We build and supply switchgear for overhead distribution lines. Our utility customers need an outdoor, pole-mounted, three-phase SF6 load break switch to section 12 kV lines by hand.

1. Carry 630 A at 50 Hz and break it. Close onto a fault of 50 kA peak and carry 20 kA for 1 s. It need not clear faults.
2. Withstand 85 kV impulse and 42 kV at mains frequency to earth. In air, keep at least 160 mm between phases and to earth, with at least 480 mm of creepage on each bushing.
3. A lineman works it with a hook stick, whose end is up to 40 mm across, with no more than 400 N. Contact speed must not depend on how fast he pulls.
4. Its position must be readable from the ground. It must never rest on "open" with a pole still closed.
5. It can be locked open or closed from the ground. If the gas is lost, it must block itself and show this.
6. It serves from -40 to 50 °C for 1,000 close-open cycles, without being opened. Gas is topped up from outside. An internal fault must vent away from the operator.
7. It hangs on our pole bracket: two upright faces 450 mm apart, each with two M16 bolts at 125 mm. Line lugs have two holes at 44.45 mm (NEMA). The earth wire is 25 to 50 mm².
8. At most 1,200 mm over the terminals, 950 mm long, 600 mm high and 130 kg. It is lifted by sling and must stand on a floor.
9. We make 800 a year. It sells in the middle of the market: cost matters, but not ahead of service life.
10. We have sheet-metal, welding, machining and assembly shops, and a high-voltage test bay. Regular suppliers do castings, mouldings, rubber, springs, stampings, sintered parts, heat treatment and plating.

**Design reasoning**

## What the pull has to become

A lineman takes about a second over his pull. Mains current passes zero every 10 ms. If the lever drove the contacts directly, a 56 mm stroke in 1 s would open the gap by 0.6 mm between zeros, and the arc would go on burning. So the pull must only store energy, and something else must throw the contacts at over 1 m/s.

The other cases are gas pressure on flat walls, vacuum before filling, 20 kA through every joint, and a stick that may slip at any moment.

## Three poles in a low box

| Choice | Alternative | Why it loses |
|---|---|---|
| Bushings out of both sides, 1,066 mm over the terminals | All six on the roof | They stand out 348 mm; on a roof 445 mm above the floor that makes 793 mm, against 600 |
| Rounded rectangular tank, 370 x 290 mm | Round tank | Round this section it needs 426 mm, and with the same skids and hooks stands about 650 mm high |
| Contacts that slide in line | Swinging blades | A nozzle with 1 mm of room round the pin cannot follow an arc |
| Spring thrown over centre | Lever straight to the contacts | 0.6 mm per half cycle |

The poles are 225 mm apart. With terminals 32 mm wide, that leaves 193 mm of air.

The wall is 4 mm of 304L. Unribbed, the 260 mm flat of the roof would see 0.1 x 260² / (2 x 4²) = 211 MPa under vacuum, about the steel's proof stress. Three closed rings of 30 x 12 mm bar cut the longest free span to 215 mm, from the last ring to the rear rim. That gives 101 MPa at the 0.07 MPa fill and 144 MPa under vacuum.

## Speed that does not depend on the stick

Lever and contacts have separate cranks, 70 and 140 mm long, with a compression spring between them. A latch holds the output crank while the lever charges the spring. At 57 of the lever's 62 degrees a cam lifts the latch. By then the spring's line has crossed the output shaft, and it throws the crank through 40 degrees.

The spring is 5.6 mm wire with a rate of about 20 N/mm. It gives ½ x 20 x (69² - 35²) = 35 J to the opening throw. At release it pushes the three contacts with about 620 N. The fingers grip with 60 x 12 = 720 N, so at a friction of 0.3 they hold back 216 N. If a contact still sticks, a horn on the input crank drives the output pin in the last 4.5 degrees.

At the lever's stop the spring's 1,400 N acts 39 mm from the input shaft, which makes 55 N m. The ring is then 190 mm out, so the pull is 290 N before friction.

## Breaking 630 A

Sixteen silvered copper fingers per pole carry the current: 16 x 15 = 240 mm², or 2.6 A/mm². They leave the pin after 14 mm of stroke. Four tungsten-copper fingers leave it after 19.5 mm, so the arc is drawn between them and the pin's tungsten-copper tip. The open gap is 30 mm.

The nozzle is also a piston. In its 82 mm bore it sweeps (5,281 - 380) x 56 = 0.27 litre of gas. Eight ports of 628 mm² in all feed a throat of 254 mm², so the pressure falls across the arc. On closing, the cylinder refills past rubber flaps.

The pin is the end of the right-hand bushing's own rod, which saves a joint. It has 1 mm of room in the throat. The bushing seats are therefore faced and bored after the tank is welded, and each bushing's spigot has 0.2 mm of play per side.

## Locks, and a pointer that tells the truth

The pointer sits on the lever, where it can be seen. Three things keep it honest:
- Let go before release, the lever springs back.
- If the contacts stall while the main fingers still grip, it springs back too.
- Once they have let go, a peg on the output crank bars the lever at half swing.

The manual lock drives a 12 mm pin into the lever's path. A bellows frees a sprung rod with a red flag, which bars the pointer's lug. Either lock stops the lever within about 30 degrees, well before a latch lifts.

At -40 °C a sound fill falls to 0.17 x 233/293 - 0.1 = 0.035 MPa gauge. The gas lock must therefore trip below that; 0.02 to 0.03 MPa is the estimate.

## Materials and processes at 800 a year

This volume pays for moulds and simple press tools, but not for a special tool for every plate.

| Pieces | Material | Process, and what it asks |
|---|---|---|
| Shell, seats, hangers | 304L | Laser, bend, weld; sealing faces machined afterwards |
| End plates | 304L | Drawn in one shared tool; the front one is also embossed |
| Bushing cores, interrupter base | Epoxy | Pressure gelation round rods and bushes; grooves to grip |
| Sheds | Silicone | Injected onto the core; mould parts along the axis |
| Conductors, fixed contacts | Copper | Turned, then plated at the ends |
| Contact fingers | Silvered copper | Stamped; one flat outline |
| Arcing fingers, pin tips | Tungsten-copper | Pressed and sintered |
| Nozzles | PTFE | Turned; a split ring seals the piston, as PTFE grows with heat |
| Spring mechanism's cranks, hubs, latches | 16MnCr5 | Laser or turned, case-hardened, ground where they run |
| Drive tube, drive levers | Glass laminate | Sawn and routed, sealed with epoxy paint |
| Lock housing | Aluminium A356 | Gravity die casting; 2 degrees of draft |

Bought parts include the laminated copper straps, bellows, rupture disc, fill valve, bushes, seals, sieve bag and fasteners.

## Closing a box that is never opened again

1. Weld the tank with its front plate, then face and bore the seats. The rear stays open.
2. Build mechanism, insulating shaft and interrupters into one sheet-steel frame on the bench.
3. Slide this module in from the rear onto the shaft boss. Fit the seal cartridge, and shim the frame until the poles line up with the seats.
4. Draw each strap's free end out through its hole, bolt it to its bushing, and fit the bushings.
5. Add the absorber and weld on the rear plate.
6. Fit disc, valve and gas lock; leak-test, evacuate and fill.
7. Fit manual lock, lever and terminals, then test at 42 kV.

## Check against the brief

| Need | Verdict |
|---|---|
| 630 A continuous | To be tested; 3.3 A/mm² in the terminal's full section, 3.5 in the moving rod at the nozzle pin's hole |
| Breaking 630 A | To be tested |
| 50 kA peak; 20 kA for 1 s | Missed: 12 N a finger is too little. Closing onto the fault isn't shown: the current's thrust has to be worked out against the spring's 420 N as the contacts meet |
| 85 kV, 42 kV | To be tested |
| 160 mm of air | Met: 193 mm between phases, about 200 mm to earth |
| 480 mm creepage | Met: about 545 mm; each full shed adds some 69 mm |
| 400 N pull | 290 N plus friction, about 330 N estimated; to be tested |
| 40 mm stick end | Met: 48 mm ring |
| Speed independent of the pull | To be tested, also with a slip at release |
| Honest pointer | Met by geometry while spring and links are whole; their strength against a welded pole has to be worked out; to be tested with a stuck pole, and for reading from the ground |
| Locks, gas block | Met by geometry: the lever stops within about 30 of the 57 degrees to release; trip pressure to be tested, and whether 20 mm of flag shows from the ground |
| -40 to 50 °C, 1,000 cycles, tightness | To be tested |
| Top-up from outside | Met: valve under the floor |
| Vents away from the operator | Disc in the rear plate; to be tested with an internal arc |
| Bracket, lug holes | Met: faces 450 mm apart, 18 mm holes at 125 mm; lug holes at 44.45 mm |
| Earth wire | The lug takes 25 to 50 mm²; missed for an earth fault of 20 kA, which melts the wire |
| 1,200 / 950 / 600 mm | Met: 1,066 / 847 / 517 mm |
| 130 kg | Met: 105 kg nominal; the pieces add up to about 113 kg |
| Sling and floor | Floor met: two skids, 430 mm apart. Sling not shown: the four hooks' bending under a slanting pull has to be calculated |
| Mid-market cost | Not costed; parts and shop hours must be priced before release |

## Weak spots

- The main spring reaches about 980 MPa. That is too much for endless life in common spring wire; for the 2,000 throws a wire grade must be chosen and its fatigue checked, as the model says only "spring steel".
- If the stick slips off within some 5 to 17 ms of release, lever and contacts may fall back to closed. This isn't settled: the lever's return has to be timed against the crank's throw, and if it wins, a damper must slow the lever.
- Finger force is 12 N, which is little for 20 kA. Stiffer garter springs must raise it; how far has to be worked out for the 50 kA peak too, as their drag slows the throw.
- An earth wire of 50 mm² would not carry 20 kA for 1 s. If it melts, the tank can turn live: the earth lug must take a wire sized for the line's earth fault, a current we have to ask the buyer for. The lug's foot has to be sized for it too: 20 kA through 18 x 12 mm of stainless steel is 93 A/mm², which would melt it within the second.
- The terminal blade is 32 mm wide, where 40 is usual. Beside a hole (32 - 14.3) x 6 = 106 mm² is left, or 5.9 A/mm² until the lug takes its share; if it runs too hot, the blade must be widened.
- The flat walls yield from 0.07 x 210 / 101 = 0.15 MPa, and give way in bending at 4 x 210 x 4² / 215² = 0.29 MPa. A disc for 0.4 MPa could let the tank tear first, so ours opens at 0.2 MPa. That is nearly twice the 0.17 x 353/293 - 0.1 = 0.105 MPa of a fill that sun and current have warmed to an estimated 80 °C, and the disc is ordered to bear the vacuum. After an internal fault the tank is still scrap, and it could still tear. A burst test must show that the tank holds well beyond the disc's opening, as an arc drives the pressure on while the gas escapes.

The model that follows still has the earth lug for 50 mm² and the garter springs for 12 N a finger. I won't release it until both are settled.

design.py (build123d, millimetres) builds the pieces and their assembly, and ends with product, the parts list, where each made piece names the folder of its shop programs. Its other words: bodies: what moves as one, the first standing still; joins: how the copies of a body hold; joints: a tree, each at 0 in the pose drawn; after: joints that move first; holds_by: the pair that keeps a setting, or hand, or load; stops: copies that meet at the end of a range; loops: pins that close a linkage; followers: pushed along until they touch; springs: their two ends; order: each copy with the way it comes from, and how far; show: about six seconds of the product at work; along: threaded on before the wire is fixed; bends: pressed aside as the other moves; yearly: how many are made in a year; spec: the ratings, loads, sizes and flows of such a product; fills: oil, gas, sand, potting or vacuum in a vessel, not drawn. Part 1 of 4:

FILE: design.py
"""Pole-mounted SF6 load break switch, 12 kV 630 A, worked by hook stick."""

from math import acos, asin, atan2, cos, degrees, dist, hypot, radians, sin, tan

from build123d import *


# x runs along the bushings, y from the tank's front rim backward; u is the height above the tank's axis.
AXIS_Z = 300
PLAY, RUN, PRESS = 0.2, 0.06, 0.03  # on the diameter: loose, running and pressed
BUSH_PRESS = 0.05  # bushes are sold this much over their H7 seats
SLIDE_PLAY = RUN + BUSH_PRESS  # a polymer bush's bore closes by its whole press, and the running play is left
ROOT_R = 0.5  # in the inside corners of hardened pieces
DRAFT = 2  # of die-cast walls
SLOPE = tan(radians(DRAFT))

# Tank
TANK_W, TANK_H, TANK_L, TANK_R = 370, 290, 800, 55
WALL = 4
SEAM_W, SEAM_H = 6, 0.2  # the dressed bead of the butt weld along the roof
END_T, END_RECESS, END_BEND, END_GAP = 4, 25, 8, 0.1
END_DEPTH = END_RECESS + END_T
SIDE_X, ROOF_U = TANK_W / 2, TANK_H / 2
CORNER = (SIDE_X - TANK_R, ROOF_U - TANK_R)
PHASE_PITCH, FIRST_PHASE = 225, 233
PHASE_Y = [FIRST_PHASE + k * PHASE_PITCH for k in range(3)]
RIB_L, RIB_W, RIB_T = 220, 30, 12  # roof rib, floor bearer and two side ribs are welded to a closed ring
RIB_Y = (155, *[y + PHASE_PITCH / 2 for y in PHASE_Y[:2]])
END_RIB_L, END_RIB_W, END_RIB_T, END_RIB_AT = 280, 25, 15, 55  # two inside each pan
BEARER_U = -ROOF_U + WALL + RIB_T
FRAME_SCREW_X, CLEAT_SCREW_X, CAGE_SCREW_X = -96, 50, (10, 96)
EMBOSS_FOOT_D, EMBOSS_TOP_D, EMBOSS_H, BOSS_D, BOSS_H = 108, 68, 11, 55, 33
BOSS_SPIGOT_D, BOSS_SPIGOT_L = 52, 9
PILOT_L, PILOT_BORE, PILOT_PLAY, PILOT_RING_D, PILOT_RING_T = 11, 44, 0.08, 68, 8  # the spigot runs on, and carries the mechanism
WELD_COLLAR = {6: (7, 2.5), 10: (11.5, 3)}  # round the foot of an ISO 13918 RD stud
STUD_HOLE_D = WELD_COLLAR[6][0] + 1

# Hangers, hooks, handles, skids, earth lug
HANGER_Y, HANGER_W, HANGER_H, HANGER_WING, HANGER_T = (112, 562), 168, 45, 45, 3
HANGER_HOLE_D, HANGER_PITCH, HANGER_HOLE_H = 18, 125, 29  # for the M16 bolts of the pole bracket, with room for washer and socket
DRAIN_W, DRAIN_H = 62, 6
HOOK_D, HOOK_R, HOOK_H, HOOK_SWEEP, HOOK_TAIL, HOOK_INSET = 9, 15, 52, 158, 15, 11
HANDLE_D, HANDLE_L, HANDLE_H, HANDLE_R, HANDLE_LEAN, HANDLE_Y = 8, 110, 45, 12, 42, (84, 700)
SKID_D, SKID_R, SKID_SPLAY, SKID_Y, SKID_FOOT = 12, 15, 23, (126, 634), 79
COLLAR_D, COLLAR_L = 20, 28
SKID_DROP = AXIS_Z - CORNER[1] - COLLAR_D / 2
SKID_X = CORNER[0] + SKID_DROP * tan(radians(SKID_SPLAY))
SKID_LEG = SKID_DROP / cos(radians(SKID_SPLAY)) - TANK_R
EARTH_X, EARTH_Y, EARTH_W, EARTH_H, EARTH_T = 95, 90, 18, 32, 12
EARTH_HOLE_D, EARTH_HOLE_H, EARTH_BOLT_L, EARTH_BOLT_H = 10, 13, 25, 40  # the bolt pinches an earth wire of 25 to 50 mm2

# Bushings; lengths are measured outward from the tank's middle plane
TANK_HOLE_D, SEAT_BORE, CORE_PLAY = 100, 84, 0.4  # the weld lies in the step, inside; the seat is then bored, and centres the core's spigot within 0.2
SEAT_W, SEAT_H, SEAT_T, STUD_PITCH, STUD_L = 152, 140, 5, (124, 114), 40
FLANGE_W, FLANGE_H, FLANGE_T, FLANGE_R, FLANGE_HOLE_D, SEAT_PLATE = 150, 138, 16, 10, 13, 6  # the studs pass through the flange, and key it
GASKET_ID, GASKET_OD, GASKET_T, GASKET_GROOVE = 99, 113, 4, 3.2  # 50 Shore A, squeezed by a fifth
CUSHION_ID, CUSHION_T = 95, 1  # a hard pad; through it each nut, at 15 N m on a conical washer, clamps the flange on its seat with 7 kN
CLAMP_W, CLAMP_H, CLAMP_T, CLAMP_BORE, CLAMP_GAP = 162, 150, 3, 100, 3
FLANGE_X = SIDE_X + SEAT_T
NECK_X = FLANGE_X + FLANGE_T
CLAMP_X = NECK_X + CUSHION_T + 2 * CLAMP_T
SHED_X, SHED_PITCH, SHED_RIM, SHED_ROOT, NECK_D = 229, 23, 5, 14, 94
SHED_D = [100, 105, 105, 105, 105, 105, 96, 105]
ROOT_D, RUBBER_T = 48, 4  # for 540 of creepage
NOSE_X, NOSE_D, NOSE_STEPS = 422, 39, ((55, 405), (47, 413))
CONDUCTOR_D, INNER_X, SHOULDER_X, STEM_D, STEM_X = 24, 150, 423, 16, 462
KEY_GROOVE_X, KEY_GROOVE_R, KEY_GROOVE_D, SOCKET_THREAD_L = (189, 201, 213), 3, 21, 26
KEY_FLATS, KEY_FLATS_X, KEY_FLATS_L = 20, 315, 30  # they keep the conductor from turning in the resin
FERRULE_D, FERRULE_L = 30, 13
TERMINAL_X = SHOULDER_X + FERRULE_L
BLADE_W, BLADE_T, BLADE_BEND, BLADE_U, BLADE_TIP_X = 32, 6, 9, 24.5, 533
SPRING_WASHER, SPOT_FACE_D = (16.2, 24.4, 3.5), 25  # under the two stem nuts
NEMA_D, NEMA_PITCH, NEMA_END = 14.3, 44.45, 13  # NEMA two-hole pad; a socket on the inner M12 nut passes the end of the stem

# Lever, pointer, position plate, input shaft
LEVER_TILT, LEVER_SWING = 27, 62
LEVER_Y, LEVER_W, LEVER_T, LEVER_BAR = -38, 34, 6, 238
RING_AT, RING_BORE, RING_D = (271, -56), 48, 65
POINTER_W, POINTER_L, POINTER_T, POINTER_TIP, POINTER_SCREW = 40, 220, 3, 17, (-14, -48)
POINTER_Y, LUG_L, LUG_T = LEVER_Y + PLAY + POINTER_T, 194, 4  # the lug backs the pointer, and meets the pressure rod
RATING_L, RATING_W, RATING_T, RATING_AT, RATING_RIVETS, RIVET_HOLE_D = 154, 28, 0.8, -106, 143, 3.2
HUB_D, HUB_L, HUB_PIN_Y = 40, 26, -24
PLATE_W, PLATE_H, PLATE_T, PLATE_Y = 236, 101, 3, -17
PLATE_STUD_X, PLATE_STUD_Y = 80, 30
SHAFT_D, SQUARE, SQUARE_R, HUB_PIN_D = 25, 19, 1.5, 10
SHAFT_END_D, SHAFT_LEAD_L = 22, 5.5  # the pinned end passes the O-rings in a fitting sleeve, and a cone of 15 degrees leads on to the journal
WEATHER_ID, WEATHER_OD, WEATHER_T = SHAFT_END_D, 41, 10  # closed-cell foam, squeezed to 7 between hub and cartridge
CARTRIDGE_D, CARTRIDGE_THREAD, CARTRIDGE_THREAD_L = 38, 42, 12
SPANNER_PITCH, SPANNER_D, SPANNER_DEPTH = 34.5, 3, 4  # holes for a peg spanner
CARTRIDGE_Y = (END_RECESS - BOSS_H + 3, END_RECESS + BOSS_SPIGOT_L)
CARTRIDGE_L = CARTRIDGE_Y[1] - CARTRIDGE_Y[0]
BOSS_STEP = END_RECESS - CARTRIDGE_Y[0] - CARTRIDGE_THREAD_L
SHAFT_BUSH_D, SHAFT_BUSH_L, SHAFT_SEAL_AT, CARTRIDGE_SEAL_AT = 28, 10, (15.5, 23.5), 7

# Interrupters, closed
DRIVE_X, DRIVE_DROP, DRIVE_HALF = -54, 77, 20
STROKE = 2 * DRIVE_DROP * tan(radians(DRIVE_HALF))
OVERRUN = 10  # free room beyond each end of the stroke, for the give of the buffer and the twist of the drive tube
PIN_X, PIN_D = DRIVE_X + STROKE / 2, 8
ROD_D, ROD_END_X, ROD_STUD_L, CUP_SEAT_D = 22, -38, 19, 18
NOZZLE_X, NOZZLE_THREAD, NOZZLE_THREAD_L, NOZZLE_TIP_X, THROAT_D = 72, 55, 12, 132, 18
NOZZLE_NECK_D, NOZZLE_NECK_L, PISTON_AT, CHAMBER_D, CHAMBER_END = 68, 24, (27, 35), 60, 55
PORTS, PORT_D = 8, 10  # 628 mm2 ahead of the throat's 254, so that the pressure falls across the arc
PISTON_D, PISTON_RING_W, PISTON_RING_T = 81, 4, 2  # PTFE grows by 0.7 when hot, so a split ring seals the piston
NOZZLE_PIN_X, NOZZLE_PIN_D, NOZZLE_PIN_L, NOZZLE_PIN_HOLES = 75.5, 4, 65, 12  # like a castle nut, the nozzle is tightened to its next hole; it then turns with the cup until the rod's hole is in line
CUP_X, CUP_FLOOR_X, CUP_MOUTH_X, CUP_D, CUP_BORE, CUP_THREAD_L, PEG_CIRCLE, PEG_HOLE_D = 70, 79, 118, 48, 44, 10, 36, 5
SHIELD_D, SHIELD_BORE, SHIELD_SKIRT, SHIELD_RELIEF, SHIELD_RIM = 52, 32, 8, 2.5, 4
TULIP_X = (CUP_FLOOR_X + CUP_MOUTH_X) / 2
FINGERS, FINGER_L, FINGER_T, FINGER_NOSE_R = 16, 38, 2, 3.5  # they leave the pin after 14 of the stroke
ARCING_FINGERS, ARCING_LEAD, ARCING_NOSE_R, ARCING_BACK = 4, 4.5, 2.5, 14.5  # and these after 19.5
TULIP_SLOTS = FINGERS + ARCING_FINGERS
FINGER_BELLY, FINGER_NOTCH, FINGER_BACK = 9, 12.5, 20  # from the pole's axis
COMB_AT, COMB_T, COMB_BORE, COMB_ROOT_D, COMB_D = 5, 1.5, 19, 24, 31
GARTER_AT, GARTER_R, GARTER_D = 13, 18.5, 4
FIXED_D, FIXED_X = 16, 102
PIN_TIP_L, TIP_SPIGOT_D, TIP_SPIGOT_L, BRAZE_GAP = 6, 8, 4, 0.1
ROD_HEAD_X, CAP_X = FIXED_X - PIN_TIP_L - OVERRUN, NOZZLE_TIP_X + OVERRUN
BASE_X, BASE_H, BASE_END, BASE_RECESS = (-3, 17), 102, 52, 13
GUIDE_BUSH_D, GUIDE_BUSH_L, GUIDE_FLANGE_D, GUIDE_FLANGE_T, GUIDE_BOSS_D = 26, 15, 29, 3, 37
CYLINDER_X = BASE_X[1] - BASE_RECESS
BASE_RIB_H, BASE_RIB_T, BASE_RIB_PITCH = 14, 8, 96
LEG_W, LEG_U, LEG_BOLT_U, LEG_BOLT_PITCH = 52, -120, -104, 26
LEG_BOLT_Y = [a * PHASE_PITCH / 2 + b * LEG_BOLT_PITCH / 2 for a in (-1, 1) for b in (-1, 1)]
CYLINDER_D, CYLINDER_BORE = 88, 82
REFILL_HOLES, REFILL_D, REFILL_CIRCLE, FLAP_BORE, FLAP_T, FLAP_SEAT = 6, 5.5, 70, 58, 1, 0.85  # on closing, the cylinder fills through these, past a flap under its foot
CAP_T, CAP_BORE, CAP_LIP_L, CAP_LIP_BORE, CAP_VENT_D, CAP_VENT_CIRCLE = 8, 25, 6, 75, 14, 54  # the cap's bore is closer to the fixed contact than the throat is
STRAP_T, STRAP_W, STRAP_PALM = 5, 40, 16
STRAP_KNEE, STRAP_KNEE_R, STRAP_LEAN, STRAP_TOP, STRAP_R = 17, 10, 20, 96, 44
TUBE_W, TUBE_WALL, TUBE_R, TUBE_END_Y, PUSH_RIVET_D, BARB_D = 40, 8, 3, 742, 5, 5.8
ARM_T, ARM_GAP, LOCATOR_L, LOCATOR_W, LOCATOR_NECK, LOCATOR_T = 5, STRAP_W + 2, 70, 24, 16, 3
ARM_OUT = ARM_GAP / 2 + ARM_T
PLUG_D, PLUG_L, PLUG_JOURNAL_L, PLUG_FLOAT, PLUG_FLATS = 38, 25, 11, 2, TUBE_W - 2 * TUBE_WALL - PLAY
FRAME_T, FRAME_LEFT_X, FRAME_END_Y, FRAME_SIDE_U, FRAME_FRONT_U = 3, -124, 750, -88, -101
FRAME_BOLTS, BEARING_BOSS_D, BEARING_BOSS_T = [(-103, -112), (14, -112)], 36, 4
FRAME_LIP_X, FRAME_NOTCH_L = 25, 65  # the lip is wider than the floor, and the right flange leaves room for its bolt
SHIM_T, CLEAT_W, CLEAT_T = 1, 50, 8  # shims of 0.5 to 2, in steps of 0.1, bring the poles level with the seats' bores
FRAME_U, FRAME_RIGHT_X = BEARER_U + SHIM_T, BASE_X[1] + FRAME_T
CAGE_L, CAGE_W, CAGE_H, CAGE_T = 60, 70, 30, 1

# Spring mechanism; p is across and q along the line from the drive shaft to the input shaft
CENTRES = hypot(DRIVE_X, DRIVE_DROP)
MECH_TILT = degrees(atan2(-DRIVE_X, DRIVE_DROP))
INPUT_LEAD, OUTPUT_LEAD = 7, 5  # both cranks swing this far off the line of centres, toward open, so that the spring gives most to the opening stroke
OUTPUT_ANGLE = OUTPUT_LEAD - DRIVE_HALF
SIDE_T, FRONT_SIDE_Y, REAR_SIDE_Y, BUSH_FLANGE = 5, 51, 131, 3
CRANK_PLATE, CRANK_T, INPUT_R, OUTPUT_R, CRANK_PIN_D = 10, 9.8, 70, 140, 16
INPUT_HOLE_D, OUTPUT_HOLE_D, CRANK_COLLAR_D, WELD_PLAY = 16, 20, 22, 0.1
INPUT_Y, OUTPUT_Y, SPRING_Y = FRONT_SIDE_Y + BUSH_FLANGE + PLAY + CRANK_T, 126, 87.5
CRANK_HUB_D, CRANK_HUB_L, HUB_SPIGOT_D, JOURNAL_D = 32, 26, 30, 16
INPUT_SQUARE_L = CRANK_HUB_L + 1  # the square slides in its hub as the front plate breathes between vacuum and fill
EYE_W, EYE_R, EYE_SEAT, GUIDE_D, GUIDE_L, SLEEVE_L = 16, 13, 16.5, 12, 80, 74
SPRING_D, SPRING_WIRE, SPRING_COILS, SPRING_FREE = 45, 5.6, 8, 136  # 920 N closed, 1400 N charged; on the contacts 620 N at release and 770 N with the lever at its stop, 36 J; closing, 420 N as they arrive
GUIDE_SPIGOT_L, SLEEVE_FLOOR, VENT_D = 6, 16, 3
HOLD_D, HOLD_AT = 4, 55  # a fitter's pin through sleeve and rod keeps the spring at its fitted length until both side plates are on, and is then drawn out upward between them
PILLAR_AT, PILLAR_D, POST_D, BUFFER_SEAT_D, BUFFER_BORE, BUFFER_D, BUFFER_L = (92, 30), 16, 16, 20.4, 20, 54, 64
PILLAR_SPIGOT_D, PILLAR_SPIGOT_L = 12, SIDE_T - 0.5
BUFFER_CUP, CRANK_LUG_H = 4.5, 19  # how far the crank's lugs wrap round the buffers, which take the last 13 J in 4.5 of their 17
LATCH_REACH, LATCH_PLATE, LATCH_T, LATCH_Y, LATCH_LIFT, LATCH_BOSS_R, LATCH_FLOAT = 56, 6, 5.6, 61.8, 11, 14, 0.4
CRANK_LUG = LATCH_REACH - BUFFER_D / 2 + BUFFER_CUP
HOOK_PLAY, HOOK_RAMP, LATCH_BACK = 1, 38, 23
PILLAR_L, PILLAR_STUD_L, POST_BODY_D, POST_SHOULDER = REAR_SIDE_Y - FRONT_SIDE_Y, SIDE_T + 13, 28, REAR_SIDE_Y - LATCH_Y - LATCH_FLOAT
LATCH_NOSE_AT, LATCH_NOSE_R, CAM_DWELL = 28, 4, {1: 0, -1: 1}  # the right and the left wing have lifted their latch this many degrees before the lever's stop; both let go at 57
KICK, HORN_OVER = 4.5, 4  # in the lever's last degrees a horn of the input crank drives the output pin, and breaks stuck contacts free
STOP_R, STOP_D, STOP_TIP_D = 82, 18, 12  # a peg on each wing ends the lever's swing on a buffer
GUARD_D, GUARD_Y = 10, 111  # in mid-throw, a peg of the output crank stands behind a stop peg's tip, and bars the lever's way back
CLOSING_GUARD = (55, 20)  # radius and angle; it bars from the start of the throw
OPENING_GUARD = (73, 143)  # it bars only when the main fingers have left their pins, and at half swing: while they grip, lever and pointer spring back from open
HOOK_FACE, HEEL_AT, HEEL_DROP = -LATCH_REACH - CRANK_PIN_D / 2 - HOOK_PLAY, 27, 6
LATCH_SPRING_D, LATCH_SPRING_WIRE, LATCH_SPRING_COILS, LATCH_SPRING_FREE, LATCH_SPRING_L = 14, 1.4, 7, 44, 30  # 39 N; the contacts rebound by 6 of their 14 of wipe, and are latched as they return
REST_PIN_AT, REST_PIN_D = (31, 10), 12  # the latch's heel rests on it
JOURNAL_BUSH_D, OUTPUT_BUSH_D, HUB_BUSH_D = 22, 32, 38
SPRING_SEAT_W = 2 * (LATCH_Y - FRONT_SIDE_Y) - LATCH_T
LOCATING_AT, LOCATING_D, LOCATING_L, LOCATING_DEPTH = (END_RIB_AT, CENTRES), 10, 18, 10.5  # two dowels keep the mechanism from turning on the shaft boss
END_RIB_SHIFT = END_RIB_AT * tan(radians(MECH_TILT))  # the ribs lean with the mechanism, and pass between its nuts
COUPLING_T, COUPLING_BOLTS, COUPLING_HOLE_D, SOCKET_W, SOCKET_L, POTTING = 8, 72, 8.4, 56, 32, 1
COUPLING_PIN_D, COUPLING_PIN_AT = 8, (35, 13)  # two dowels carry the torque of the throw
SHAFT_COLLAR_D, SHAFT_COLLAR_L, FLANGE_PLATE = 45, 8, 10  # the output flange is welded round this shoulder, and then faced true to the journals
HEAD_D, HEAD_SQUARE, HEAD_SQUARE_R, HEAD_SHORT = 40, 32, 4, 0.5  # it sits on a square head, which ends below that face
TUBE_PILOT_D, TUBE_PILOT_L = TUBE_W - 2 * TUBE_WALL, 17  # the shaft's end centres coupling and tube
COUPLING_Y = REAR_SIDE_Y + 9 + ROOT_R + SHAFT_COLLAR_L + COUPLING_T
TUBE_Y = COUPLING_Y + COUPLING_T + POTTING

# Manual lock; places are (y, u), heights are measured out from the tank's side
LOCK_Y, LOCK_U, LOCK_DEPTH, LOCK_FOOT_T = (15, 114), (-91, 23), 56, 5
HUMP_Y, HUMP_U, NOTCH_Y, NOTCH_U = (41, 86), 52, (63, 83), -65
LOCK_STUDS = [(28, 37), (100, 37), (73, -79)]
LOCK_PIN_D, LOCK_PIN_U, LOCK_PIN_H, LOCK_PIN_TIP, LOCK_TAIL_D, LOCK_TAIL_END = 12, -5, 25, -18, 8, 142
PULL_D, PULL_Y, PULL_H, PULL_RING_U, PULL_RING_R, PULL_RING_WIRE = 8, 50, 41, -190, 32, 5
DETENT_RIVETS, DETENT_RIVET_U = (33, 45), -65
LOCK_WALL, LOCK_TRAVEL, LOCK_ARM, LOCK_CRANK_H, LOCK_CRANK_T, PIVOT_D, PEG_D = 4, 28, 30, 32.5, 4, 6, 4
DETENT_T, DETENT_U, DETENT_LOOP, CRANK_THREAD_L = 0.8, -53, 22, 10.5
NOSE_BUSH_D, NOSE_BUSH_L, LOCK_BUSH_D, LOCK_BUSH_L, LOCK_BUSH_IN = 14, 10, 10, 5, 1.5  # pin and rod each slide in two bushes, one either side of the peg
PULL_GUIDE_U, PULL_GUIDE_L, PULL_TOP_U = -7, 8, 27  # the rod's upper guide, 80 above the lower; the notches reach neither
DETENT_NOTCH_R, DETENT_NOTCH_DEPTH = 3, 1.5  # about 25 N at the ring
DETENT_Y = LOCK_Y[0] + LOCK_WALL + PULL_H * SLOPE
TAIL_BOSS_Y, LOCK_BOSS_W = LOCK_Y[1] - LOCK_BUSH_IN - LOCK_BUSH_L, 22
PEG_TRACK_W, PEG_TRACK_H, PEG_TIP_H = 5.5, 37.5, 40  # the pin's peg runs on between two ribs, so that the pin cannot turn and cock it in the crank's slot
LOCK_PIVOT = (PULL_Y + LOCK_ARM, LOCK_PIN_U - LOCK_ARM)
LOCK_HALF = degrees(atan2(LOCK_TRAVEL / 2, LOCK_ARM))
PULL_PEG_U, PIN_PEG_Y = LOCK_PIVOT[1] + LOCK_TRAVEL / 2, LOCK_PIVOT[0] + LOCK_TRAVEL / 2

# Low-pressure lock
BOLT_U, BOLT_D, BOLT_TIP_Y = -182, 10, -23
GAUGE_Y, GAUGE_D, GAUGE_T, GAUGE_BORE, GAUGE_PCD = 215, 88, 12, 44, 72
BOLT_TRAVEL, BOLT_NECK_D, PLUNGER_D, PLUNGER_LIFT = 20, 5, 6, 3
RESET_TRAVEL = 1  # the rod is pulled this far past its place, so that the plunger drops in
BARREL_D, BARREL_Y, FLAG_D, FLAG_L, BOLT_SPRING_L = 28, (-78, 40), 20, 22, 36
PLUNGER_BUSH_D, PLUNGER_BUSH_L, BOLT_BUSH_D, BOLT_BUSH_L, WEEP_D = 8, 10, 12, 15, 4  # plunger and rod touch no aluminium, and the barrel drains
BELLOWS_D, BELLOWS_BORE, BELLOWS_L, BELLOWS_FLANGE_D, BELLOWS_FLANGE_T, BODY_FLANGE_T = 40, 30, 20, 62, 3, 8
PLUNGER_SPRING, ROD_SPRING = (14, 1.2, 4.5, 34), (14, 1, 17, 90)  # outside, wire, active coils, free length
SPRING_BORE, CLIP_ROOM_D, FLAG_PIN_D, KNOB_STUD_L, KNOB_H = 16, 12, 3, 13, 13.8
GAUGE_SEAL, DISC_SEAL, SEAL_DEPTH = (49, 56), (69, 76), 2  # grooves for the O-rings 50 x 2.5 and 70 x 2.5
GAUGE_U, KNOB_AT, CLIP_ROOM_L = -ROOF_U - GAUGE_T, BARREL_Y[1] + BOLT_TRAVEL, BELLOWS_FLANGE_T + PLUNGER_LIFT + 1.5

# Rupture disc and fill valve
DISC_BORE, DISC_D, DISC_PCD, DISC_SEAT_T, DISC_T, DISC_RING_T = 60, 110, 94, 10, 0.3, 6
VALVE_X, VALVE_Y, VALVE_BOSS_D, VALVE_BOSS_L, VALVE_THREAD = 60, 725, 28, 16, 14


def polar(length, angle, origin=(0, 0)):
    return origin[0] + length * cos(radians(angle)), origin[1] + length * sin(radians(angle))


def turned(point, angle, origin=(0, 0)):
    return polar(point[1], angle + 90, polar(point[0], angle, origin))


def bearing(point):
    return degrees(atan2(point[1], point[0]))


def both(point):
    return [point, (-point[0], point[1])]


def mirrored(points):
    """The right half of an outline, completed by its left half."""
    return [*points, *[(-p[0], *p[1:]) for p in reversed(points) if p[0]]]


def led(points):
    """Places, or corners with a radius, turned about the drive shaft by the output crank's lead."""
    return [(*turned(p, OUTPUT_LEAD), *p[2:]) for p in points]


def wing(side):
    """Radius and angle of horn, cam and stop peg on the input crank's right (1) or left (-1) wing, the left one as its mirror image."""
    rest, swing = side * OUTPUT_LEAD - DRIVE_HALF, LEVER_SWING / 2
    pin, post = (turned((p, OUTPUT_R), rest, (0, -CENTRES)) for p in (0, LATCH_REACH))
    nose, reach = polar(LATCH_NOSE_AT, 180 - LATCH_LIFT + rest, post), hypot(*post)
    horn = hypot(*pin) + HORN_OVER, bearing(pin) - degrees(asin(CRANK_PIN_D / 2 / hypot(*pin))) + KICK - swing
    cam = hypot(*nose) - LATCH_NOSE_R, bearing(nose) + CAM_DWELL[side] - swing
    stop = STOP_R, bearing(post) - degrees(acos((STOP_R ** 2 + reach ** 2 - (STOP_D + BUFFER_D) ** 2 / 4) / (2 * STOP_R * reach))) - swing
    return horn, cam, stop


INPUT_ARM = turned((0, -INPUT_R), INPUT_LEAD)
INPUT_PIN = turned(INPUT_ARM, -LEVER_SWING / 2, (0, CENTRES))
OUTPUT_PIN = turned((0, OUTPUT_R), OUTPUT_ANGLE)
SPRING_ANGLE = degrees(atan2(OUTPUT_PIN[1] - INPUT_PIN[1], OUTPUT_PIN[0] - INPUT_PIN[0]))
SPRING_SPAN = dist(INPUT_PIN, OUTPUT_PIN)
LATCH_POST = turned((LATCH_REACH, OUTPUT_R), -DRIVE_HALF)
LATCH_POSTS, REST_PINS = led(both(LATCH_POST)), led(both(turned(REST_PIN_AT, -DRIVE_HALF, LATCH_POST)))
STOP_PEGS, GUARD_PEGS = [polar(STOP_R, 90 - side * (90 - wing(side)[-1][1])) for side in (1, -1)], [polar(*CLOSING_GUARD), polar(*OPENING_GUARD)]
# Where the right horn ends up, and how far it has then turned the drive shaft
HORN_END = wing(1)[0][1] + LEVER_SWING / 2
KICKED = HORN_END - OUTPUT_ANGLE - degrees(acos((CRANK_PIN_D / 2 + polar(CENTRES, HORN_END)[0]) / OUTPUT_R))
LIFTED_SPRING_L = HEEL_DROP + LATCH_SPRING_L - HEEL_DROP / cos(radians(LATCH_LIFT)) - (HEEL_AT + LATCH_SPRING_D / 2) * tan(radians(LATCH_LIFT))

ON = (Align.CENTER, Align.CENTER, Align.MIN)
UNDER = (Align.CENTER, Align.CENTER, Align.MAX)
ALONG_X, ALONG_Y = (0, 90, 0), (-90, 0, 0)
SIDES = (1, -1)


# ---------------------------------------------------------------- Sketches

def outline(corners, plane=Plane.XY):
    """A closed outline through corners (a, b) or (a, b, radius)."""
    with BuildSketch(plane) as sketch:
        with BuildLine():
            Polyline(*[c[:2] for c in corners], close=True)
        make_face()
        for a, b, radius in (c for c in corners if len(c) == 3):
            fillet(sketch.vertices().sort_by_distance((a, b, 0))[0], radius)
    return sketch.sketch


def profile(corners):
    """The half section (radius, z) of a round piece."""
    return outline(corners, Plane.XZ)


def strip(points, thickness, radius, plane=Plane.XY):
    """The section of a sheet whose middle runs through points (a, b), bent to an inner radius; (a, b, radius) has its own."""
    ways = [degrees(atan2(b[1] - a[1], b[0] - a[0])) for a, b in zip(points, points[1:])]
    sides = {1: [], -1: []}
    for point, before, after in zip(points, [ways[0], *ways], [*ways, ways[-1]]):
        bend, inner = (after - before + 180) % 360 - 180, point[2] if len(point) == 3 else radius
        for side, corners in sides.items():
            corner = polar(side * thickness / 2 / cos(radians(bend / 2)), before + bend / 2 + 90, point)
            corners.append((*corner, inner + thickness * (side * bend < 0)) if bend else corner)
    return outline(sides[1] + sides[-1][::-1], plane)


def flange_outline():
    """The outline of the coupling and its flange: a disc with two flats."""
    with BuildSketch() as sketch:
        Circle(COUPLING_BOLTS / 2 + 11)
        Rectangle(2 * COUPLING_BOLTS, SOCKET_W + 4, mode=Mode.INTERSECT)
        fillet(sketch.vertices().filter_by(lambda corner: abs(corner.Y) > 1), 10)
    return sketch.sketch


def flats(z, across=SQUARE):
    """What is milled off a shaft to leave its driving square."""
    with BuildSketch(Plane.XY.offset(z)) as sketch:
        Circle(SHAFT_D)
        Rectangle(across - RUN, across - RUN, mode=Mode.SUBTRACT)
    return sketch.sketch


def pad(length, width, radius, at=(0, 0, 0)):
    with BuildSketch(Plane(at)) as sketch:
        RectangleRounded(length, width, radius)
    return sketch.sketch


def square_hole():
    return pad(SQUARE, SQUARE, SQUARE_R)


def groove(inner, outer, z, width):
    return profile([(inner / 2, z), (outer / 2, z), (outer / 2, z + width), (inner / 2, z + width)])


def threaded(d, pitch, shoulder, tip):
    """The flank of an outside thread, from its shoulder: a relief of two pitches, the thread, and its chamfer."""
    way, core = (1 if tip > shoulder else -1) * pitch, d / 2 - 0.8 * pitch
    return [(core, shoulder), (core, shoulder + 2 * way), (d / 2, shoulder + 2 * way), (d / 2, tip - 0.8 * way), (core, tip)]


def tapped(d, pitch, mouth, depth):
    """The flank of a blind tapped hole, from the drill's point to its mouth."""
    core, floor = (d - pitch) / 2, mouth + depth + 3 * pitch
    return [(0, floor + core * tan(radians(20))), (core, floor), (core, mouth + depth), (d / 2, mouth + depth), (d / 2, mouth)]


def drafted(sketch, height, angle=DRAFT):
    """A cast wall that rises from the sketch and narrows by the angle."""
    with BuildPart() as wall:
        extrude(sketch, height, dir=(0, 0, 1))
        draft(wall.faces().filter_by(Plane.XY, reverse=True), Plane(sketch.face().center()), angle)
    return wall.part


def bent_rod(d, line):
    with BuildPart() as rod:
        with BuildSketch(Plane(line @ 0, z_dir=line % 0)):
            Circle(d / 2)
        sweep(path=line)
    return rod.part


# ---------------------------------------------------------------- Tank

def make_tank_shell():
    with BuildPart() as shell:
        with BuildSketch(Plane.XZ):
            RectangleRounded(TANK_W, TANK_H, TANK_R)
            RectangleRounded(TANK_W - 2 * WALL, TANK_H - 2 * WALL, TANK_R - WALL, mode=Mode.SUBTRACT)
            with Locations((0, ROOF_U)):
                Rectangle(SEAM_W, 2 * SEAM_H)
        extrude(amount=-TANK_L)
        with Locations(*[(0, y, 0) for y in PHASE_Y]):
            Cylinder(TANK_HOLE_D / 2, TANK_W, rotation=ALONG_X, mode=Mode.SUBTRACT)
        for x, y, d in ((0, GAUGE_Y, GAUGE_BORE), (VALVE_X, VALVE_Y, 8)):
            with Locations((x, y, -ROOF_U)):
                Cylinder(d / 2, WALL, align=ON, mode=Mode.SUBTRACT)
    return shell.part


def end_plate(hole):
    """A pressed pan; its flange points out of the tank and is edge-welded to the shell."""
    gap = WALL + END_GAP
    with BuildPart() as plate:
        with BuildSketch():
            RectangleRounded(TANK_W - 2 * gap, TANK_H - 2 * gap, TANK_R - gap)
        extrude(amount=END_DEPTH)
        fillet(plate.edges().group_by(Axis.Z)[0], END_BEND + END_T)
        offset(amount=-END_T, openings=plate.faces().sort_by(Axis.Z)[-1])
        Hole(hole / 2)
    return plate.part


def make_front_plate():
    """A cone is embossed in the pan to carry the shaft boss."""
    mid, rim = END_T / 2, EMBOSS_FOOT_D / 2 + END_BEND
    with BuildPart() as plate:
        add(end_plate(2 * rim))
        revolve(strip([((BOSS_SPIGOT_D + PLAY) / 2, mid + EMBOSS_H), (EMBOSS_TOP_D / 2, mid + EMBOSS_H), (EMBOSS_FOOT_D / 2, mid), (rim, mid)], END_T, END_BEND, Plane.XZ), Axis.Z)
    return plate.part


def make_rear_plate():
    return end_plate(DISC_BORE)


def make_shaft_boss():
    """Threaded M42 x 1.5 for the seal cartridge, whose O-ring passes the thread and is led into the bore; its inner end is the mechanism's pilot."""
    bore, relief, spigot, end = CARTRIDGE_D / 2, CARTRIDGE_THREAD / 2 + 0.25, BOSS_SPIGOT_D / 2, -BOSS_SPIGOT_L - PILOT_L
    with BuildPart() as boss:
        revolve(profile([(bore, -BOSS_SPIGOT_L), (PILOT_BORE / 2, -BOSS_SPIGOT_L), (PILOT_BORE / 2, end), (spigot - 2, end), (spigot, end + 2), (spigot, EMBOSS_H), (BOSS_D / 2, EMBOSS_H),
                         (BOSS_D / 2, BOSS_H, 2), (CARTRIDGE_THREAD / 2, BOSS_H), (CARTRIDGE_THREAD / 2, BOSS_STEP + 3),
                         (relief, BOSS_STEP + 3), (relief, BOSS_STEP), (bore + 0.7, BOSS_STEP), (bore, BOSS_STEP - 2.5)]), Axis.Z)
    return boss.part


def make_rear_rib():
    with BuildPart() as rib:
        Box(END_RIB_W, END_RIB_L, END_RIB_T, align=ON)
    return rib.part


def make_front_rib():
    r, floor = (LOCATING_D - PRESS) / 2, END_RIB_T - LOCATING_DEPTH
    with BuildPart() as rib:
        add(make_rear_rib())
        with Locations((0, END_RIB_SHIFT, floor)):
            Cylinder(r, LOCATING_DEPTH, align=ON, mode=Mode.SUBTRACT)
            Cone(0, r, 0.6 * r, align=UNDER, mode=Mode.SUBTRACT)
    return rib.part


def make_bushing_seat(thickness=SEAT_T):
    with BuildPart() as seat:
        with BuildSketch():
            RectangleRounded(SEAT_W, SEAT_H, 6)
        extrude(amount=thickness)
        Hole(SEAT_BORE / 2)
    return seat.part


def tapped_bar(places):
    with BuildPart() as bar:
        Box(RIB_L, RIB_W, RIB_T, align=UNDER)
        with Locations(*[(x, 0) for x in places]):
            Hole(8 / 2)  # M8
    return bar.part


def make_roof_rib():
    return tapped_bar(CAGE_SCREW_X)


def make_floor_bearer():
    return tapped_bar((FRAME_SCREW_X, CLEAT_SCREW_X))


def side_rib_line():
    x, u = SIDE_X - WALL - RIB_T / 2, ROOF_U - WALL - RIB_T / 2
    with BuildLine() as line:
        FilletPolyline((RIB_L / 2, u), (x, u), (x, -u), (RIB_L / 2, -u), radius=TANK_R - WALL - RIB_T / 2)
    return line.wire()


def make_side_rib():
    line = side_rib_line()
    with BuildPart() as rib:
        with BuildSketch(Plane(line @ 0, x_dir=(0, 0, 1), z_dir=line % 0)):
            Rectangle(RIB_W, RIB_T)
        sweep(path=line)
    return rib.part


def make_hanger():
    x = (HANGER_W - HANGER_T) / 2
    with BuildPart() as hanger:
        extrude(strip([(-x, HANGER_WING), (-x, HANGER_T / 2), (x, HANGER_T / 2), (x, HANGER_WING)], HANGER_T, HANGER_T), HANGER_H)
        with BuildSketch(Plane.XZ):
            with Locations((-HANGER_PITCH / 2, HANGER_HOLE_H), (HANGER_PITCH / 2, HANGER_HOLE_H)):
                Circle(HANGER_HOLE_D / 2)
            RectangleRounded(DRAIN_W, 2 * DRAIN_H, 4)
        extrude(amount=-2 * HANGER_T, mode=Mode.SUBTRACT)
    return hanger.part


def hook_line():
    end = polar(HOOK_R, 180 - HOOK_SWEEP, (HOOK_R, HOOK_H))
    with BuildLine(Plane.XZ) as line:
        Line((0, 0), (0, HOOK_H))
        ThreePointArc((0, HOOK_H), (HOOK_R, HOOK_H + HOOK_R), end)
        Line(end, polar(HOOK_TAIL, 90 - HOOK_SWEEP, end))
    return line.wire()


def make_lifting_hook():
    return bent_rod(HOOK_D, hook_line())


def handle_line():
    with BuildLine() as line:
        FilletPolyline((-HANDLE_L / 2, 0, 0), (-HANDLE_L / 2, 0, HANDLE_H), (HANDLE_L / 2, 0, HANDLE_H), (HANDLE_L / 2, 0, 0), radius=HANDLE_R)
    return line.wire()


def make_carrying_handle():
    return bent_rod(HANDLE_D, handle_line())


def leg_line():
    with BuildLine() as line:
        FilletPolyline((0, 0, SKID_LEG), (0, 0, 0), (SKID_FOOT, 0, 0), radius=SKID_R)
    return line.wire()


def make_skid_leg():
    return bent_rod(SKID_D, leg_line())


def make_skid_runner():
    with BuildPart() as runner:
        Cylinder(SKID_D / 2, SKID_Y[1] - SKID_Y[0] - 2 * SKID_FOOT)
    return runner.part


def make_skid_collar():
    with BuildPart() as collar:
        Cylinder(COLLAR_D / 2, COLLAR_L)
        chamfer(collar.edges().filter_by(GeomType.CIRCLE), 2)
        Hole((SKID_D + PLAY) / 2)
    return collar.part


def make_earth_lug():
    with BuildPart() as lug:
        extrude(outline(mirrored([(EARTH_W / 2, 0), (EARTH_W / 2, EARTH_H, 2)]), Plane.XZ), EARTH_T / 2, both=True)
        with Locations((0, 0, EARTH_HOLE_H)):
            Cylinder(EARTH_HOLE_D / 2, EARTH_T, rotation=ALONG_Y, mode=Mode.SUBTRACT)
            Cylinder(8 / 2, EARTH_H, align=ON, mode=Mode.SUBTRACT)  # M8
    return lug.part


def make_gauge_pad():
    with BuildPart() as pad:
        Cylinder(GAUGE_D / 2, GAUGE_T, align=ON)
        Hole(GAUGE_BORE / 2)
        revolve(groove(*GAUGE_SEAL, GAUGE_T, -SEAL_DEPTH), Axis.Z, mode=Mode.SUBTRACT)
        with PolarLocations(GAUGE_PCD / 2, 4, 45):
            Hole(5 / 2)  # M5
    return pad.part


def make_valve_boss():
    with BuildPart() as boss:
        Cylinder(VALVE_BOSS_D / 2, VALVE_BOSS_L, align=ON)
        chamfer(boss.edges().sort_by(Axis.Z)[-1], 1)
        Hole(VALVE_THREAD / 2)  # M14 x 1.5
    return boss.part


def make_disc_seat():
    with BuildPart() as seat:
        Cylinder(DISC_D / 2, DISC_SEAT_T, align=ON)
        Hole(DISC_BORE / 2)
        revolve(groove(*DISC_SEAL, DISC_SEAT_T, -SEAL_DEPTH), Axis.Z, mode=Mode.SUBTRACT)
        with PolarLocations(DISC_PCD / 2, 6):
            Hole(6 / 2)  # M6
    return seat.part


def make_disc_ring():
    with BuildPart() as ring:
        Cylinder(DISC_D / 2, DISC_RING_T, align=ON)
        Hole(DISC_BORE / 2)
        with PolarLocations(DISC_PCD / 2, 6):
            Hole(6.6 / 2)
    return ring.part


def make_absorber_cage():
    x, y, top, pitch = (CAGE_L + CAGE_T) / 2, (CAGE_W + CAGE_T) / 2, CAGE_H + CAGE_T / 2, CAGE_SCREW_X[1] - CAGE_SCREW_X[0]
    with BuildPart() as cage:
        extrude(strip(mirrored([(pitch / 2 + 10, CAGE_T / 2), (x, CAGE_T / 2), (x, top)]), CAGE_T, CAGE_T, Plane.XZ), CAGE_W / 2 - 2, both=True)
        extrude(strip(mirrored([(y, 0), (y, top)]), CAGE_T, CAGE_T, Plane.YZ), CAGE_L / 2 - 2, both=True)
        with GridLocations(12, 12, 4, 5):
            Hole(6 / 2)
        with GridLocations(pitch, 0, 2, 1):
            Hole(9 / 2)
    return cage.part


# ---------------------------------------------------------------- Bushings and terminals

def key_grooves():
    """The round grooves by which the conductor is held lengthwise and sealed in the resin."""
    with BuildSketch(Plane.XZ) as sketch, Locations(*[(KEY_GROOVE_D / 2 + KEY_GROOVE_R, x - FLANGE_X) for x in KEY_GROOVE_X]):
        Circle(KEY_GROOVE_R)
    return sketch.sketch


def key_flats():
    """The two segments that are milled off the conductor, and filled by the resin."""
    with BuildPart() as segments, Locations((0, 0, KEY_FLATS_X - FLANGE_X)):
        Cylinder(CONDUCTOR_D / 2, KEY_FLATS_L)
        Box(KEY_FLATS, CONDUCTOR_D + 1, KEY_FLATS_L, mode=Mode.SUBTRACT)
    return segments.part


def core_skin():
    """The core's surface under the rubber."""
    neck, root, nose, t = NECK_D / 2, ROOT_D / 2, NOSE_D / 2, RUBBER_T
    return [(neck - t, NECK_X), (neck - t, SHED_X + SHED_RIM / 2 - t, 3), (root - t, SHED_X + SHED_ROOT / 2 - t, 5),
            (root - t, NOSE_X - 22), (nose - t, NOSE_X - 12), (nose - t, NOSE_X)]


def from_flange(corners):
    return profile([(r, x - FLANGE_X, *radius) for r, x, *radius in corners])


def conductor(inner_end):
    """The rod through a bushing, with an M16 stem for the terminal."""
    with BuildPart() as rod:
        revolve(from_flange([*inner_end, (CONDUCTOR_D / 2, SHOULDER_X), *threaded(STEM_D, 2, SHOULDER_X, STEM_X), (0, STEM_X)]), Axis.Z)
        revolve(key_grooves(), Axis.Z, mode=Mode.SUBTRACT)
        add(key_flats(), mode=Mode.SUBTRACT)
    return rod.part


def make_conductor():
    """On the left, where it is tapped for the strap's bolt."""
    return conductor([*tapped(12, 1.75, INNER_X, SOCKET_THREAD_L), (CONDUCTOR_D / 2, INNER_X, 1)])


def core_flange():
    with BuildSketch() as sketch:
        RectangleRounded(FLANGE_W, FLANGE_H, FLANGE_R)
        with GridLocations(*STUD_PITCH, 2, 2):
            Circle(FLANGE_HOLE_D / 2, mode=Mode.SUBTRACT)
    return sketch.sketch


def make_bushing_core():
    r, spigot = CONDUCTOR_D / 2, (SEAT_BORE - CORE_PLAY) / 2
    with BuildPart() as core:
        extrude(core_flange(), FLANGE_T)
        fillet([edge for face in core.faces().filter_by(Axis.Z) for edge in face.outer_wire().edges()], 1)
        Hole(r)
        revolve(from_flange([(r, INNER_X + 3), (r + 9, INNER_X + 3, 4), (spigot, SIDE_X - WALL - 3, 6), (spigot, NECK_X), *core_skin(), (r, NOSE_X)]), Axis.Z)
        revolve(key_grooves(), Axis.Z)
        add(key_flats())
        revolve(groove(GASKET_ID - 8, GASKET_OD, 0, GASKET_GROOVE), Axis.Z, mode=Mode.SUBTRACT)
    return core.part


def make_bushing_sheds():
    skin = []
    for k, d in enumerate(SHED_D):
        x = SHED_X + k * SHED_PITCH
        skin += [(ROOT_D / 2, x - SHED_ROOT / 2, 2.5), (d / 2, x - SHED_RIM / 2, 2.5), (d / 2, x + SHED_RIM / 2, 2.5), (ROOT_D / 2, x + SHED_ROOT / 2, 2.5)]
    nose, start = [], skin[-1][1] + 1
    for d, end in (*NOSE_STEPS, (NOSE_D, NOSE_X)):
        nose += [(d / 2 + 1, start, 2), (d / 2, end, 2)]
        start = end + 1
    with BuildPart() as sheds:
        revolve(from_flange([(NECK_D / 2, NECK_X), (NECK_D / 2, SHED_X - SHED_ROOT / 2, 2.5), *skin[1:-1], *nose, *core_skin()[::-1]]), Axis.Z)
    return sheds.part


def make_bushing_gasket():
    return ring(GASKET_ID, GASKET_OD, GASKET_T)


def make_flange_cushion():
    with BuildPart() as cushion:
        extrude(core_flange(), CUSHION_T)
        Hole(CUSHION_ID / 2)
    return cushion.part


def clamp_channel(width, length, face_x, plane):
    """A channel that is pushed over the rubber sheds; its flanges end just short of the tank."""
    mid = (width - CLAMP_T) / 2
    with BuildPart() as channel:
        extrude(strip(mirrored([(mid, SIDE_X + CLAMP_GAP - face_x), (mid, -CLAMP_T / 2)]), CLAMP_T, CLAMP_T, plane), length / 2, both=True)
        Hole(CLAMP_BORE / 2)
        with GridLocations(*STUD_PITCH, 2, 2):
            Hole(11 / 2)
    return channel.part


def make_clamp_plate():
    return clamp_channel(CLAMP_H, CLAMP_W - 2 * CLAMP_T, CLAMP_X, Plane.YZ)


def make_backing_plate():
    """It lies crosswise in the clamp plate, and closes the sides."""
    return clamp_channel(CLAMP_W, CLAMP_H - 4 * CLAMP_T - 1, CLAMP_X - CLAMP_T, Plane.XZ)


def make_terminal_collar():
    with BuildPart() as collar:
        Cylinder(FERRULE_D / 2, FERRULE_L, align=ON)
        chamfer(collar.edges().filter_by(GeomType.CIRCLE), 0.8)
        Hole(STEM_D / 2)  # M16
    return collar.part


def bent_terminal():
    reach, mid = BLADE_TIP_X - TERMINAL_X, BLADE_U - BLADE_T / 2
    with BuildPart() as terminal:
        extrude(strip([(-BLADE_W / 2, BLADE_T / 2), (mid, BLADE_T / 2), (mid, reach)], BLADE_T, BLADE_BEND, Plane.YZ), BLADE_W / 2, both=True)
        fillet(terminal.edges().filter_by(Axis.Z).group_by(Axis.Y)[0], BLADE_W / 2 - 1)
        fillet(terminal.edges().filter_by(Axis.Y).group_by(Axis.Z)[-1], 3)
        Hole((STEM_D + 1) / 2)
        with Locations((0, mid, reach - NEMA_END), (0, mid, reach - NEMA_END - NEMA_PITCH)):
            Cylinder(NEMA_D / 2, BLADE_T, rotation=ALONG_Y, mode=Mode.SUBTRACT)
    return terminal.part


def make_terminal():
    with BuildPart() as terminal:
        add(bent_terminal())
        with Locations((0, 0, BLADE_T)):
            Cylinder(SPOT_FACE_D / 2, BLADE_BEND, align=ON, mode=Mode.SUBTRACT)  # a flat seat for the washer, at the foot of the bend
    return terminal.part


# ---------------------------------------------------------------- Interrupters

def make_fixed_contact():
    """The pin is the end of the right bushing's own rod, so that no joint lies between it and the terminal's stem."""
    floor, socket, pin = FIXED_X + TIP_SPIGOT_L, TIP_SPIGOT_D / 2, FIXED_D / 2
    return conductor([(0, floor), (socket, floor), (socket, FIXED_X), (pin, FIXED_X), (pin, CAP_X, 1), (CONDUCTOR_D / 2, CAP_X, 2)])


def make_pin_tip():
    r, end = (TIP_SPIGOT_D - BRAZE_GAP) / 2, TIP_SPIGOT_L - BRAZE_GAP
    with BuildPart() as tip:
        revolve(profile([(0, -PIN_TIP_L), (FIXED_D / 2, -PIN_TIP_L, 4), (FIXED_D / 2, 0), (r, 0), (r, end), (0, end)]), Axis.Z)
    return tip.part

def make_moving_contact():
    """A rod with an M10 stud for the strap, a plain seat for the cup, and a head for the fingers' heels."""
    rod, seat, stud = (ROD_D - PLAY) / 2, (CUP_SEAT_D - RUN) / 2, ROD_END_X - ROD_STUD_L
    with BuildPart() as contact:
        revolve(profile([(0, stud), *threaded(10, 1.5, ROD_END_X, stud)[::-1], (rod, ROD_END_X, 0.5), (rod, CUP_X), (seat, CUP_X), (seat, CUP_FLOOR_X - 0.5),
                         (FIXED_D / 2, CUP_FLOOR_X), (FIXED_D / 2, ROD_HEAD_X, 2), (0, ROD_HEAD_X)]), Axis.Z)
        with Locations((0, 0, PIN_X)):
            Cylinder(PIN_D / 2, 2 * ROD_D, rotation=ALONG_X, mode=Mode.SUBTRACT)
        with Locations((0, 0, NOZZLE_PIN_X)):
            Cylinder(NOZZLE_PIN_D / 2, PISTON_D, rotation=ALONG_Y, mode=Mode.SUBTRACT)
    return contact.part


def make_contact_cup():
    """It screens the fingers and leaves them room to follow the pin, and carries the nozzle on M55 x 1.5 and the shield ring on M48 x 1."""
    seat, collar, relief = NOZZLE_THREAD / 2 + 1, NOZZLE_X + NOZZLE_THREAD_L, CUP_MOUTH_X - CUP_THREAD_L
    with BuildPart() as cup:
        revolve(profile([(CUP_SEAT_D / 2, CUP_X), (seat, CUP_X, 1), (seat, NOZZLE_X), *threaded(NOZZLE_THREAD, 1.5, NOZZLE_X, collar), (CUP_D / 2, collar), (CUP_D / 2, relief),
                         *threaded(CUP_D, 1, relief, CUP_MOUTH_X), (CUP_BORE / 2, CUP_MOUTH_X), (CUP_BORE / 2, CUP_FLOOR_X), (CUP_SEAT_D / 2, CUP_FLOOR_X)]), Axis.Z)
        with Locations((0, 0, CUP_FLOOR_X)), PolarLocations(PEG_CIRCLE / 2, 2):
            Hole(PEG_HOLE_D / 2)  # for a peg spanner; they pass gas to the throat, as the nozzle's ports do
        with Locations((0, 0, NOZZLE_PIN_X)):
            Cylinder(NOZZLE_PIN_D / 2, PISTON_D, rotation=ALONG_Y, mode=Mode.SUBTRACT)
    return cup.part


def make_shield_ring():
    """A cap that keeps the fingers in the cup, and rounds its mouth toward the open gap."""
    bore, rim, thread, relief = SHIELD_BORE / 2, SHIELD_D / 2, CUP_D / 2, CUP_D / 2 + PLAY
    with BuildPart() as ring:
        revolve(profile([(bore, 0), (relief, 0), (relief, -SHIELD_RELIEF), (thread, -SHIELD_RELIEF), (thread, -SHIELD_SKIRT), (rim, -SHIELD_SKIRT), (rim, SHIELD_RIM, 3), (bore, SHIELD_RIM, 2)]), Axis.Z)
    return ring.part


def finger(front, nose_x, nose_r):
    """A bridge from the rod's head to the fixed pin, notched for two garters and two combs; y is the distance from the pole's axis."""
    heel = (FINGER_L / 2 - FINGER_NOSE_R, FIXED_D / 2 + FINGER_NOSE_R)
    with BuildPart() as bridge:
        with BuildSketch() as side:
            add(outline([(heel[0], FINGER_BELLY), (FINGER_L / 2, heel[1]), (FINGER_L / 2, FINGER_BACK), (-FINGER_L / 2, FINGER_BACK), *front,
                         (nose_x - nose_r, FIXED_D / 2 + nose_r), (nose_x, FINGER_BELLY)]))
            for at, r in ((heel, FINGER_NOSE_R), ((nose_x, FIXED_D / 2 + nose_r), nose_r)):
                with Locations(at):
                    Circle(r)
            with Locations(*both((GARTER_AT, FINGER_BACK))):
                SlotCenterToCenter(2 * (FINGER_BACK - GARTER_R), GARTER_D, rotation=90, mode=Mode.SUBTRACT)
            with Locations(*both((COMB_AT, FINGER_BELLY))):
                SlotOverall(2 * (FINGER_NOTCH - FINGER_BELLY), COMB_T + 0.5, rotation=90, mode=Mode.SUBTRACT)
            corners = side.vertices().group_by(Axis.Y)
            fillet(corners.group(FINGER_BELLY) + corners.group(FINGER_BACK), FINGER_T / 2)
        extrude(amount=FINGER_T)
    return bridge.part


def make_contact_finger():
    """Sixteen carry the current side by side, with 240 mm2 in all at their notches."""
    return finger([], FINGER_NOSE_R - FINGER_L / 2, FINGER_NOSE_R)


def make_arcing_finger():
    """Every fifth finger reaches through the shield ring: it makes first and breaks last."""
    end = -FINGER_L / 2 - ARCING_LEAD
    return finger([(-FINGER_L / 2, ARCING_BACK, 1), (end, ARCING_BACK, 2)], end + ARCING_NOSE_R, ARCING_NOSE_R)


def make_finger_comb():
    """It spaces the fingers, and lets their noses close by less than 1 when the pin is out."""
    with BuildPart() as comb:
        with BuildSketch():
            Circle(COMB_D / 2)
            with PolarLocations(COMB_D / 2, TULIP_SLOTS):
                Rectangle(COMB_D - COMB_ROOT_D, FINGER_T + PLAY, mode=Mode.SUBTRACT)
        extrude(amount=COMB_T)
        Hole(COMB_BORE / 2)
    return comb.part


def make_nozzle():
    neck, piston, tip = NOZZLE_NECK_D / 2, PISTON_D / 2, NOZZLE_TIP_X - NOZZLE_X
    with BuildPart() as nozzle:
        revolve(profile([(NOZZLE_THREAD / 2, 0), (neck, 0, 1), (neck, NOZZLE_NECK_L), *[(piston, z) for z in PISTON_AT], (neck + 0.5, tip, 4), (THROAT_D / 2 + 1, tip), (THROAT_D / 2, tip - 2),
                         (THROAT_D / 2, CHAMBER_END + 2), (THROAT_D / 2 + 2, CHAMBER_END), (CHAMBER_D / 2, CHAMBER_END), (CHAMBER_D / 2, NOZZLE_THREAD_L), (NOZZLE_THREAD / 2, NOZZLE_THREAD_L)]), Axis.Z)
        revolve(groove(PISTON_D - 2 * PISTON_RING_T, CYLINDER_BORE, (sum(PISTON_AT) - PISTON_RING_W - PLAY) / 2, PISTON_RING_W + PLAY), Axis.Z, mode=Mode.SUBTRACT)
        with Locations((0, 0, (NOZZLE_THREAD_L + NOZZLE_NECK_L) / 2)), PolarLocations(neck - 2, PORTS, 180 / PORTS):
            Cylinder(PORT_D / 2, 8, rotation=ALONG_X, mode=Mode.SUBTRACT)  # they lead the gas from behind the piston to the throat
        with Locations((0, 0, NOZZLE_PIN_X - NOZZLE_X)), PolarLocations(neck, NOZZLE_PIN_HOLES):
            Cylinder(NOZZLE_PIN_D / 2, 16, rotation=ALONG_X, mode=Mode.SUBTRACT)
    return nozzle.part
